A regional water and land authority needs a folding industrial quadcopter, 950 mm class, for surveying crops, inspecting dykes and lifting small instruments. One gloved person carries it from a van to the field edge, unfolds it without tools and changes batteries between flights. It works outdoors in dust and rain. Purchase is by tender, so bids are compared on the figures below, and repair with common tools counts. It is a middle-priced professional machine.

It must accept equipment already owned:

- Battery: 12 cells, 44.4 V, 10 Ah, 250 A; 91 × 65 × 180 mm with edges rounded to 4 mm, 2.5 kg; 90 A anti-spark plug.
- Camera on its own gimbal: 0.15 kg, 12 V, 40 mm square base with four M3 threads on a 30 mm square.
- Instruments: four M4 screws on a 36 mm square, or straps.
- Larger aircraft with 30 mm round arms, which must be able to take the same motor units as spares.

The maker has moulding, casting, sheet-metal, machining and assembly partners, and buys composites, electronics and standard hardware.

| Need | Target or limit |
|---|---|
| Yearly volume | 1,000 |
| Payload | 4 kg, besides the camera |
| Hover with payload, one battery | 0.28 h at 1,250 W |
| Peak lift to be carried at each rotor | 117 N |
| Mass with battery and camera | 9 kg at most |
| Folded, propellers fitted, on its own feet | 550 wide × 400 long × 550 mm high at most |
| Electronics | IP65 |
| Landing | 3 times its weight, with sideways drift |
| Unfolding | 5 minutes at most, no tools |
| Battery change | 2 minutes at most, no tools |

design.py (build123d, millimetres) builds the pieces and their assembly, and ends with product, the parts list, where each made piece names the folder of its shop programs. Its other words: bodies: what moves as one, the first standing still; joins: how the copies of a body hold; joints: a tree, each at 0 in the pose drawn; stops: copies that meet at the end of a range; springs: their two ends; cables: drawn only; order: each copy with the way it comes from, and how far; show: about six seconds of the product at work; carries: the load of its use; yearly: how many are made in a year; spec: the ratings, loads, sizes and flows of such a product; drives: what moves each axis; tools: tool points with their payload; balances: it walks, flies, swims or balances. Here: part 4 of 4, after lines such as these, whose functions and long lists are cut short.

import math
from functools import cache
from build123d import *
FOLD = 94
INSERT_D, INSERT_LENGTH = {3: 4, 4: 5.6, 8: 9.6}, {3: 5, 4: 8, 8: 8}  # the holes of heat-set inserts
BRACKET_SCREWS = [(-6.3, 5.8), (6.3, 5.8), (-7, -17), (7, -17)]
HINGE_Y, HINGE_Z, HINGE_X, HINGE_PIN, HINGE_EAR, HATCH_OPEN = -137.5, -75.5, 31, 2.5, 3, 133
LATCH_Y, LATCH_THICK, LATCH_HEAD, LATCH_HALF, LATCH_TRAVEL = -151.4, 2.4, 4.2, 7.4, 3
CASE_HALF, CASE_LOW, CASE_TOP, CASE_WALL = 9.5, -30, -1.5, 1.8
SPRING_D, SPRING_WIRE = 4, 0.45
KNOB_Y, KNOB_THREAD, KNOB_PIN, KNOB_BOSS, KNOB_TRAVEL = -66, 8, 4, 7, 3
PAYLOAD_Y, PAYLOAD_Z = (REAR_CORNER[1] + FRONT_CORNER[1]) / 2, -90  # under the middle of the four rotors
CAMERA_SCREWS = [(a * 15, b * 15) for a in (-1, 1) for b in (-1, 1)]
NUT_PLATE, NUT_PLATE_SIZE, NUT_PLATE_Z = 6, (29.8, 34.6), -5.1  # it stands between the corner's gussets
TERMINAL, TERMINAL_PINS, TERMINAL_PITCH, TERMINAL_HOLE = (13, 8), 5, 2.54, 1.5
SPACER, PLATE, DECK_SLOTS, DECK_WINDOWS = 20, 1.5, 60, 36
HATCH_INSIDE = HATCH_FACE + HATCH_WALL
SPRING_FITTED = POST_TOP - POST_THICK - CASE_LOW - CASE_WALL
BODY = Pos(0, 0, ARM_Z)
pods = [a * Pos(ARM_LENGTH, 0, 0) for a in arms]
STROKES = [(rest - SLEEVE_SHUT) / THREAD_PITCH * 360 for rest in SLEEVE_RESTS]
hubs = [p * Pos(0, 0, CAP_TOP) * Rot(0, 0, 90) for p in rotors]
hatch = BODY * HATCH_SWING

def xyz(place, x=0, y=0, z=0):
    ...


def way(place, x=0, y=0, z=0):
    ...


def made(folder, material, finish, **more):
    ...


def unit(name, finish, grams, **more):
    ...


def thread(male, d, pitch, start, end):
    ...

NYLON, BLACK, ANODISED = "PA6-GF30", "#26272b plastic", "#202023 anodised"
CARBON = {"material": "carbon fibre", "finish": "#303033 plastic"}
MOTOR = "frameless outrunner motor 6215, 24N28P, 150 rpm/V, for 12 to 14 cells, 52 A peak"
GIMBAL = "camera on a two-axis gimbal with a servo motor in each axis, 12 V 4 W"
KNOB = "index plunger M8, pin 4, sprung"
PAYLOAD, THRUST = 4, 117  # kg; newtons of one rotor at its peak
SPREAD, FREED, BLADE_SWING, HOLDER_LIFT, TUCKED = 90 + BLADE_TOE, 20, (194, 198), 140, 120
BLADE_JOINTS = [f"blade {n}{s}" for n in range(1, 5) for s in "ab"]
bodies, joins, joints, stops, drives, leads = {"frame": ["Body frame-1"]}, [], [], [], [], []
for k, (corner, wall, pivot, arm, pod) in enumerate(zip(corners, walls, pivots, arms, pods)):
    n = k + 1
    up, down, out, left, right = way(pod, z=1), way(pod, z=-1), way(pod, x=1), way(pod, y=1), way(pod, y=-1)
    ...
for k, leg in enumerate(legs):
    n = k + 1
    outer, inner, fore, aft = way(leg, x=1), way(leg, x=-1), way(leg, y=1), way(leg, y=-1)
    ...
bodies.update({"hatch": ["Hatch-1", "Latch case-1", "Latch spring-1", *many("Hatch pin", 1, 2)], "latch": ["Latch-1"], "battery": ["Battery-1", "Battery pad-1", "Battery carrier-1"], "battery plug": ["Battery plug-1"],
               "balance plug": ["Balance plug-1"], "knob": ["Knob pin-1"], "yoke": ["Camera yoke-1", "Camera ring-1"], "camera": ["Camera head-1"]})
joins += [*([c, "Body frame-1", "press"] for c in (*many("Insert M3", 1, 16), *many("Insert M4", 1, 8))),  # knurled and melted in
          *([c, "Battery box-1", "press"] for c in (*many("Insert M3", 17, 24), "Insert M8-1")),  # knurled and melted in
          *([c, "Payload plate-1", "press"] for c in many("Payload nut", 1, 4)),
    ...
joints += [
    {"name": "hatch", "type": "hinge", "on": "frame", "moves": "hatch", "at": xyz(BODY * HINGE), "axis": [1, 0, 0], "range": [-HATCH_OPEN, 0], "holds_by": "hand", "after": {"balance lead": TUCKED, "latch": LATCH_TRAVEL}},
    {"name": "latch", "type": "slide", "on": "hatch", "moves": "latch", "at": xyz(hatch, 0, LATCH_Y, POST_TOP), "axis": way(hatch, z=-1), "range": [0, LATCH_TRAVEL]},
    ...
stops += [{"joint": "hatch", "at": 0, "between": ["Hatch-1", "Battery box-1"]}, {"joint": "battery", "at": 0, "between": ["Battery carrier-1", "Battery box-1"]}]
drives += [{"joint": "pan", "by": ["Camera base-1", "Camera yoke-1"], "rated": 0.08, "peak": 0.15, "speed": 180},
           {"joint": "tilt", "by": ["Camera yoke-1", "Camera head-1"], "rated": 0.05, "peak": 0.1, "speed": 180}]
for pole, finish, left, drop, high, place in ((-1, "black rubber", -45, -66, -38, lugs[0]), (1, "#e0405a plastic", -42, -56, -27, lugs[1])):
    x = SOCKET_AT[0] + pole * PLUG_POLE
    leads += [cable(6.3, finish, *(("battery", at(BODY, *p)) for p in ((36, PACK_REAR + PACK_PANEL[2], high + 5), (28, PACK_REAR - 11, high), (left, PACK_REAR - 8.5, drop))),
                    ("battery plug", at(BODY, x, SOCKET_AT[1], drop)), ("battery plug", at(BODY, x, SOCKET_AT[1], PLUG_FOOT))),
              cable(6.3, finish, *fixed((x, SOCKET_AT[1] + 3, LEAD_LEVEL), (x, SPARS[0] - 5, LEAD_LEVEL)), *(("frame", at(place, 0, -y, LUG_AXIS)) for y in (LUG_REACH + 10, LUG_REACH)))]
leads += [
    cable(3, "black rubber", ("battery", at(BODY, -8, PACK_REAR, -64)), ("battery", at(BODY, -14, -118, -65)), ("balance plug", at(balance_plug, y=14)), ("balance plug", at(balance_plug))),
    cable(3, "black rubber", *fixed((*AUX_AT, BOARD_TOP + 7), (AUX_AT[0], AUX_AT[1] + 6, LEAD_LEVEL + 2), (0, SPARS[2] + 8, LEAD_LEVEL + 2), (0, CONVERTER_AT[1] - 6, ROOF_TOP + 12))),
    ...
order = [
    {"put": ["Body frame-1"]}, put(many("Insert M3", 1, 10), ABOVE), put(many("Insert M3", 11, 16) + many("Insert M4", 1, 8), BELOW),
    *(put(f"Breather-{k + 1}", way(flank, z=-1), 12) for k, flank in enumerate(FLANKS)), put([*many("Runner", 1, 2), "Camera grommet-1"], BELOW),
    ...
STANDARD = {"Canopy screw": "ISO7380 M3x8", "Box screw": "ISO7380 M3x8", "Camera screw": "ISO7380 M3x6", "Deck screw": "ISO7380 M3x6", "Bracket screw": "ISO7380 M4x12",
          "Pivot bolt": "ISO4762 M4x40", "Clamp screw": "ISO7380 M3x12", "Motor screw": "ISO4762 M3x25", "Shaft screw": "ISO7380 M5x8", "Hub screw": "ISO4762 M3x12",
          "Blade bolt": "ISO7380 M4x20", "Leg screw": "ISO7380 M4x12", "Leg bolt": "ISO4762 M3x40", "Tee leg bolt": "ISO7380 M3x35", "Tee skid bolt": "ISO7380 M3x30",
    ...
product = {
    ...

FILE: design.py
    "pieces": {
        "Body frame": made("body_frame", NYLON, "#35363a plastic"),
        "Canopy": made("canopy", "ASA", "white plastic"),
        "Canopy gasket": made("canopy_gasket", "foam", "black rubber"),  # closed-cell silicone foam
        "Status lens": made("status_lens", "PC", "#8e9093 plastic"),
        "Battery box": made("battery_box", "PC-ABS V0", BLACK),
        "Hatch": made("hatch", "PC-ABS V0", "#35363a plastic"),
        "Latch": made("latch", "acetal (POM)", BLACK),
        "Latch case": made("latch_case", "PC-ABS V0", "#35363a plastic"),
        "Latch spring": made("latch_spring", "stainless steel 304", "stainless steel"),
        "Battery carrier": made("battery_carrier", "aluminium 5052-H32", ANODISED),
        "Payload plate": made("payload_plate", "aluminium 5052-H32", ANODISED),
        "Camera plate": made("camera_plate", "aluminium 5052-H32", ANODISED),
        "Deck": made("deck", "aluminium 5052-H32", ANODISED),
        "Antenna plate": made("antenna_plate", "aluminium 5052-H32", ANODISED),
        "Distribution board": made("distribution_board", "FR4", "green plastic"),
        "Hinge bracket": made("hinge_bracket", NYLON, "#35363a plastic"),  # PA66 with 30% glass
        "Nut plate": made("nut_plate", "aluminium 6061-T6", "aluminium", threads=[thread(False, 4, 0.7, (x, y, NUT_PLATE), (x, y, 0)) for x, y in BRACKET_SCREWS]),
        "Arm root": made("arm_root", NYLON, BLACK),  # PA66 with 30% glass
        "Lock sleeve": made("lock_sleeve", NYLON, "#35363a plastic"),
        "Reducing shell": made("reducing_shell", NYLON, BLACK),
        "Pod housing": made("pod_housing", "aluminium A380", "black paint"),
        "Pod cover": made("pod_cover", "aluminium A380", "black paint"),
        "Pod lens": made("pod_lens", "PC", "#55575c plastic"),
        "Motor base": made("motor_base", "aluminium A380", "black paint"),
        "Rotor cap": made("rotor_cap", "aluminium A380", "black paint"),
        "Motor shaft": made("motor_shaft", "stainless steel 303", "stainless steel"),
        "Bearing spacer": made("bearing_spacer", "aluminium 6061-T6", "aluminium"),
        "Blade bush": made("blade_bush", "aluminium 6061-T6", ANODISED),
        "Hub": made("hub", "aluminium 6061-T6", ANODISED),
        "Hub plate": made("hub_plate", "aluminium 6061-T6", ANODISED),
        "Blade CCW": made("blade_ccw", NYLON, BLACK),
        "Blade CW": made("blade_cw", NYLON, BLACK),
        "Blade holder": made("blade_holder", "foam", "#55565e plastic"),
        "Leg socket": made("leg_socket", NYLON, BLACK),
        "Tee half": made("tee_half", NYLON, BLACK),
        "Foot": made("foot", "rubber EPDM", "#3c3d42 rubber"),
        **{name: {"bought": size} for name, size in STANDARD.items()},
        "Arm tube": {"bought": "carbon tube 25 x 23, cut and drilled", "grams": 32, **CARBON},
        "Leg tube": {"bought": "carbon tube 25 x 23, cut and drilled, long", "grams": 45, **CARBON},
        "Skid tube": {"bought": "carbon tube 20 x 18, cut and drilled", "grams": 30, **CARBON},
        **{f"Insert M{d}": unit(f"knurled heat-set insert M{d} x {INSERT_LENGTH[d]} for a hole of {INSERT_D[d]}", "brass", grams, material="brass C360",
                                threads=[thread(False, d, pitch, (0, 0, 0), (0, 0, -INSERT_LENGTH[d]))]) for d, pitch, grams in ((4, 0.7, 1), (KNOB_THREAD, 1.25, 2))},
        "Root rivet": unit("blind rivet 3.2 x 6, small countersunk head", "stainless steel", 0.4, material="stainless steel 304", set=True),
        "Pod rivet": unit("blind rivet 4 x 12, ISO 15983", "stainless steel", 1.3, material="stainless steel 304", set=True),
        "Limiter": unit("compression limiter for M4, 5.5 x 6.5", "zinc steel", 0.5, material="steel DC01"),
        "Grommet": unit("slit oval grommet 17 x 9.6 for a 4 mm wall and three leads", "black rubber", 1, material="rubber EPDM"),
        "Camera grommet": unit("slit grommet 10 for a 2.5 mm wall and two leads", "black rubber", 0.5, material="rubber EPDM"),
        "Breather": unit("self-adhesive vent patch 20 x 14, high-flow membrane on a 1 mm polyester ring", "black plastic", 0.3, material="PET"),
        "Runner": unit("self-adhesive soft foam strip 10 x 7 with a slick film face, one end skived", "black rubber", 1.2, material="foam"),
        "Hatch pin": unit("hinge pin 2.5 x 16, knurled at one end", "stainless steel", 0.6, material="stainless steel 303"),
        "Wave spring": unit("wave spring 13.4 x 18.6 x 0.3, free height 1.5, 70 N/mm", "stainless steel", 0.31, material="stainless spring steel 301"),
        "Bearing spring": unit("wave spring 15.6 x 18.6 x 0.25, free height 1.7, 30 N/mm", "stainless steel", 0.16, material="stainless spring steel 301"),
        "Blade washer": unit("nylon shim washer 13.4 x 19 x 0.5", "black plastic", 0.1, material="PA6"),
        "Phase grommet": unit("oval grommet 22.4 x 8.4 for a 2.2 mm wall", "black rubber", 0.4, material="silicone"),
        "Phase plug": unit("MR60 three-pole plug 60 A", "yellow plastic", 5),
        "Stator": unit(MOTOR, "copper", 225),
        "Magnet ring": unit(MOTOR, "blackened steel", 83),
        "Speed controller": unit("potted FOC speed controller 80 A for 12 to 14 cells, 63 V with surges to 100 V, with MR60 socket and navigation light", "black plastic", 60),
        "Battery": unit("lithium polymer battery 12S 44.4 V 10 Ah 25 C, 250 A, with protection and thermistor", "#3b4248 plastic", 2500),
        "Battery pad": unit("double-sided foam tape 1 mm", "black rubber", 3, material="foam"),
        "Battery plug": unit("XT90-S anti-spark plug 90 A", "#f5a623 plastic", 12, material="PA6"),
        "Battery socket": unit("XT90E panel socket 90 A", "#f5a623 plastic", 12, material="PA6"),
        "Balance plug": unit("balance plug, 2 x 7 ways at 2.5, with grip", "white plastic", 3, material="PA6"),
        "Arm socket": unit("XT60PW board socket 60 A", "yellow plastic", 4),
        "Arm plug": unit("XT60 plug 60 A", "yellow plastic", 4, material="PA6"),
        "Inlet terminal": unit("solder-in board terminal M5, 25 pins, 250 A", "brass", 11, material="brass C360", threads=[thread(False, 5, 0.8, (0, 0, TERMINAL[1]), (0, 0, 0.3))]),
        "Main fuse": unit("bolt-in strip fuse 200 A 58 V, M5 holes 30 apart", "dark grey plastic", 10),
        "Current sensor": unit("Hall current sensor 250 A with an 11 mm window, 5 V 0.1 W", "blue plastic", 14),
        "Ring lug": unit("crimp ring lug M5 for 8 AWG", "copper", 4, material="copper"),
        "Knob body": unit(KNOB, "stainless steel", 5, threads=[thread(True, KNOB_THREAD, 1.25, (0, 0, 0), (0, 0, KNOB_BOSS + 2))]),
        "Knob pin": unit(KNOB, "black plastic", 4),
        "Camera base": unit(GIMBAL, BLACK, 35, threads=[thread(False, 3, 0.5, (x, y, 0), (x, y, -6.5)) for x, y in CAMERA_SCREWS]),
        "Camera yoke": unit(GIMBAL, BLACK, 35),
        "Camera ring": unit(GIMBAL, "#c0503c paint", 1),
        "Camera head": unit(GIMBAL, BLACK, 80),
        "Spacer": unit(f"hex spacer M3 x {SPACER}, male and female", "aluminium", 1.2, material="aluminium 6061-T6",
                       threads=[thread(True, 3, 0.5, (0, 0, 0), (0, 0, -6)), thread(False, 3, 0.5, (0, 0, SPACER), (0, 0, SPACER - 7))]),
        "Flight controller": unit("flight controller 5 V 2.5 W with gyros, accelerometers and barometer", "dark grey plastic", 45),
        "Signal plug": unit("JST GH plug, 6 ways", "white plastic", 0.2, material="PA6"),
        "Satellite antenna": unit("GNSS receiver with compass 5 V 0.5 W", "black plastic", 30),
        "Receiver": unit("radio receiver and data link 5 V 1 W", "black plastic", 18),
        "Power module": unit("power module, 20 to 100 V in, to 5 V 3 A and 12 V 2 A", "aluminium", 28),
        "Status lamp": unit("status LED module 5 V 0.3 W", "black plastic", 3),
    },
    "bodies": bodies,
    "joins": joins,
    "joints": joints,
    "stops": stops,
    "drives": drives,
    "tools": [{"on": "Payload plate-1", "at": xyz(BODY, 0, PAYLOAD_Y, PAYLOAD_Z - PLATE), "payload_kg": PAYLOAD}],
    "carries": [{"on": ["Payload plate-1"], "newtons": 10 * PAYLOAD}],
    "balances": True,
    "springs": [{"copy": "Latch spring-1", "from": ["hatch", xyz(hatch, 0, HATCH_INSIDE + SPRING_D / 2 + 0.4, CASE_LOW + CASE_WALL)],
                 "to": ["latch", xyz(hatch, 0, HATCH_INSIDE + SPRING_D / 2 + 0.4, CASE_LOW + CASE_WALL + SPRING_FITTED)]}],
    # 44.4 V rail, 50.4 V full: battery (250 A), XT90 plug and socket, 8 AWG pair, current sensor, terminals (250 A), main fuse (200 A), distribution board (208 A).
    #   The fuse bridges the plus inlet, whose pads join no track, and a third terminal, which feeds the board.
    #   Hovering with the payload takes 28 A, four rotors at their rated torque and 4200 rpm take 70 A, and at their peak 208 A.
    #   The XT90 bears 90 A for good; 208 A warms its contacts by about 4 K a second, so the flight controller, which reads the sensor, allows more than 90 A for 5 s at a time.
    #   Surges are clamped at 83 V, under the 100 V that speed controllers, power module and capacitors bear.
    #   Pulling the XT90 cuts all drives, and the radio's kill command stops them; there is no stop button.
    #   Each speed controller (80 A): XT60 outlet and 14 AWG pair down its arm, for the motor's 52 A peak; a signal lead for its throttle; its stator's three phases through an MR60 (60 A); no encoder or brake.
    #   Power module: fused outlet of the board, 1 A, with the voltage sense.
    # 5 V rail, 3 A, from the power module: flight controller, and through it satellite antenna, receiver, current sensor and status lamp, each on its own lead.
    # 12 V rail, 2 A, from the power module: gimbal camera, whose drivers and encoders are inside it; a second lead in the same plug takes control and video to the receiver.
    "cables": leads,
    "order": order,
    "show": [{"move": {"balance lead": TUCKED, "latch": LATCH_TRAVEL}, "seconds": 0.5},
             {"move": {"hatch": -HATCH_OPEN, **{f"fold {n}": -FOLD for n in range(1, 5)}}, "seconds": 1.2},
             {"move": {"latch": 0, **{f"lock {k + 1}": turns for k, turns in enumerate(STROKES)}}, "seconds": 0.8},
             {"move": {name: FREED for name in BLADE_JOINTS}, "seconds": 0.4},
             {"move": {**{name: SPREAD for name in BLADE_JOINTS}, **{f"holder {n}": HOLDER_LIFT for n in range(1, 5)}}, "seconds": 0.8},
             {"move": {**{f"rotor {n}": 1800 for n in range(1, 5)}, "pan": -150, "tilt": 30}, "seconds": 2.5, "steady": True}],
    "spec": {"grams": 7400,
             "volts": 44.4, "watts": 1250, "run_hours": 0.28,  # hovering with the payload
             "ip": 65,  # the electronics room; bay and motors are open to the air
             "loads": [{"on": "Hub-1", "newtons": THRUST, "way": way(pods[0], z=1), "at": xyz(hubs[0])}]},  # on each rotor, with its arm raised and locked
}
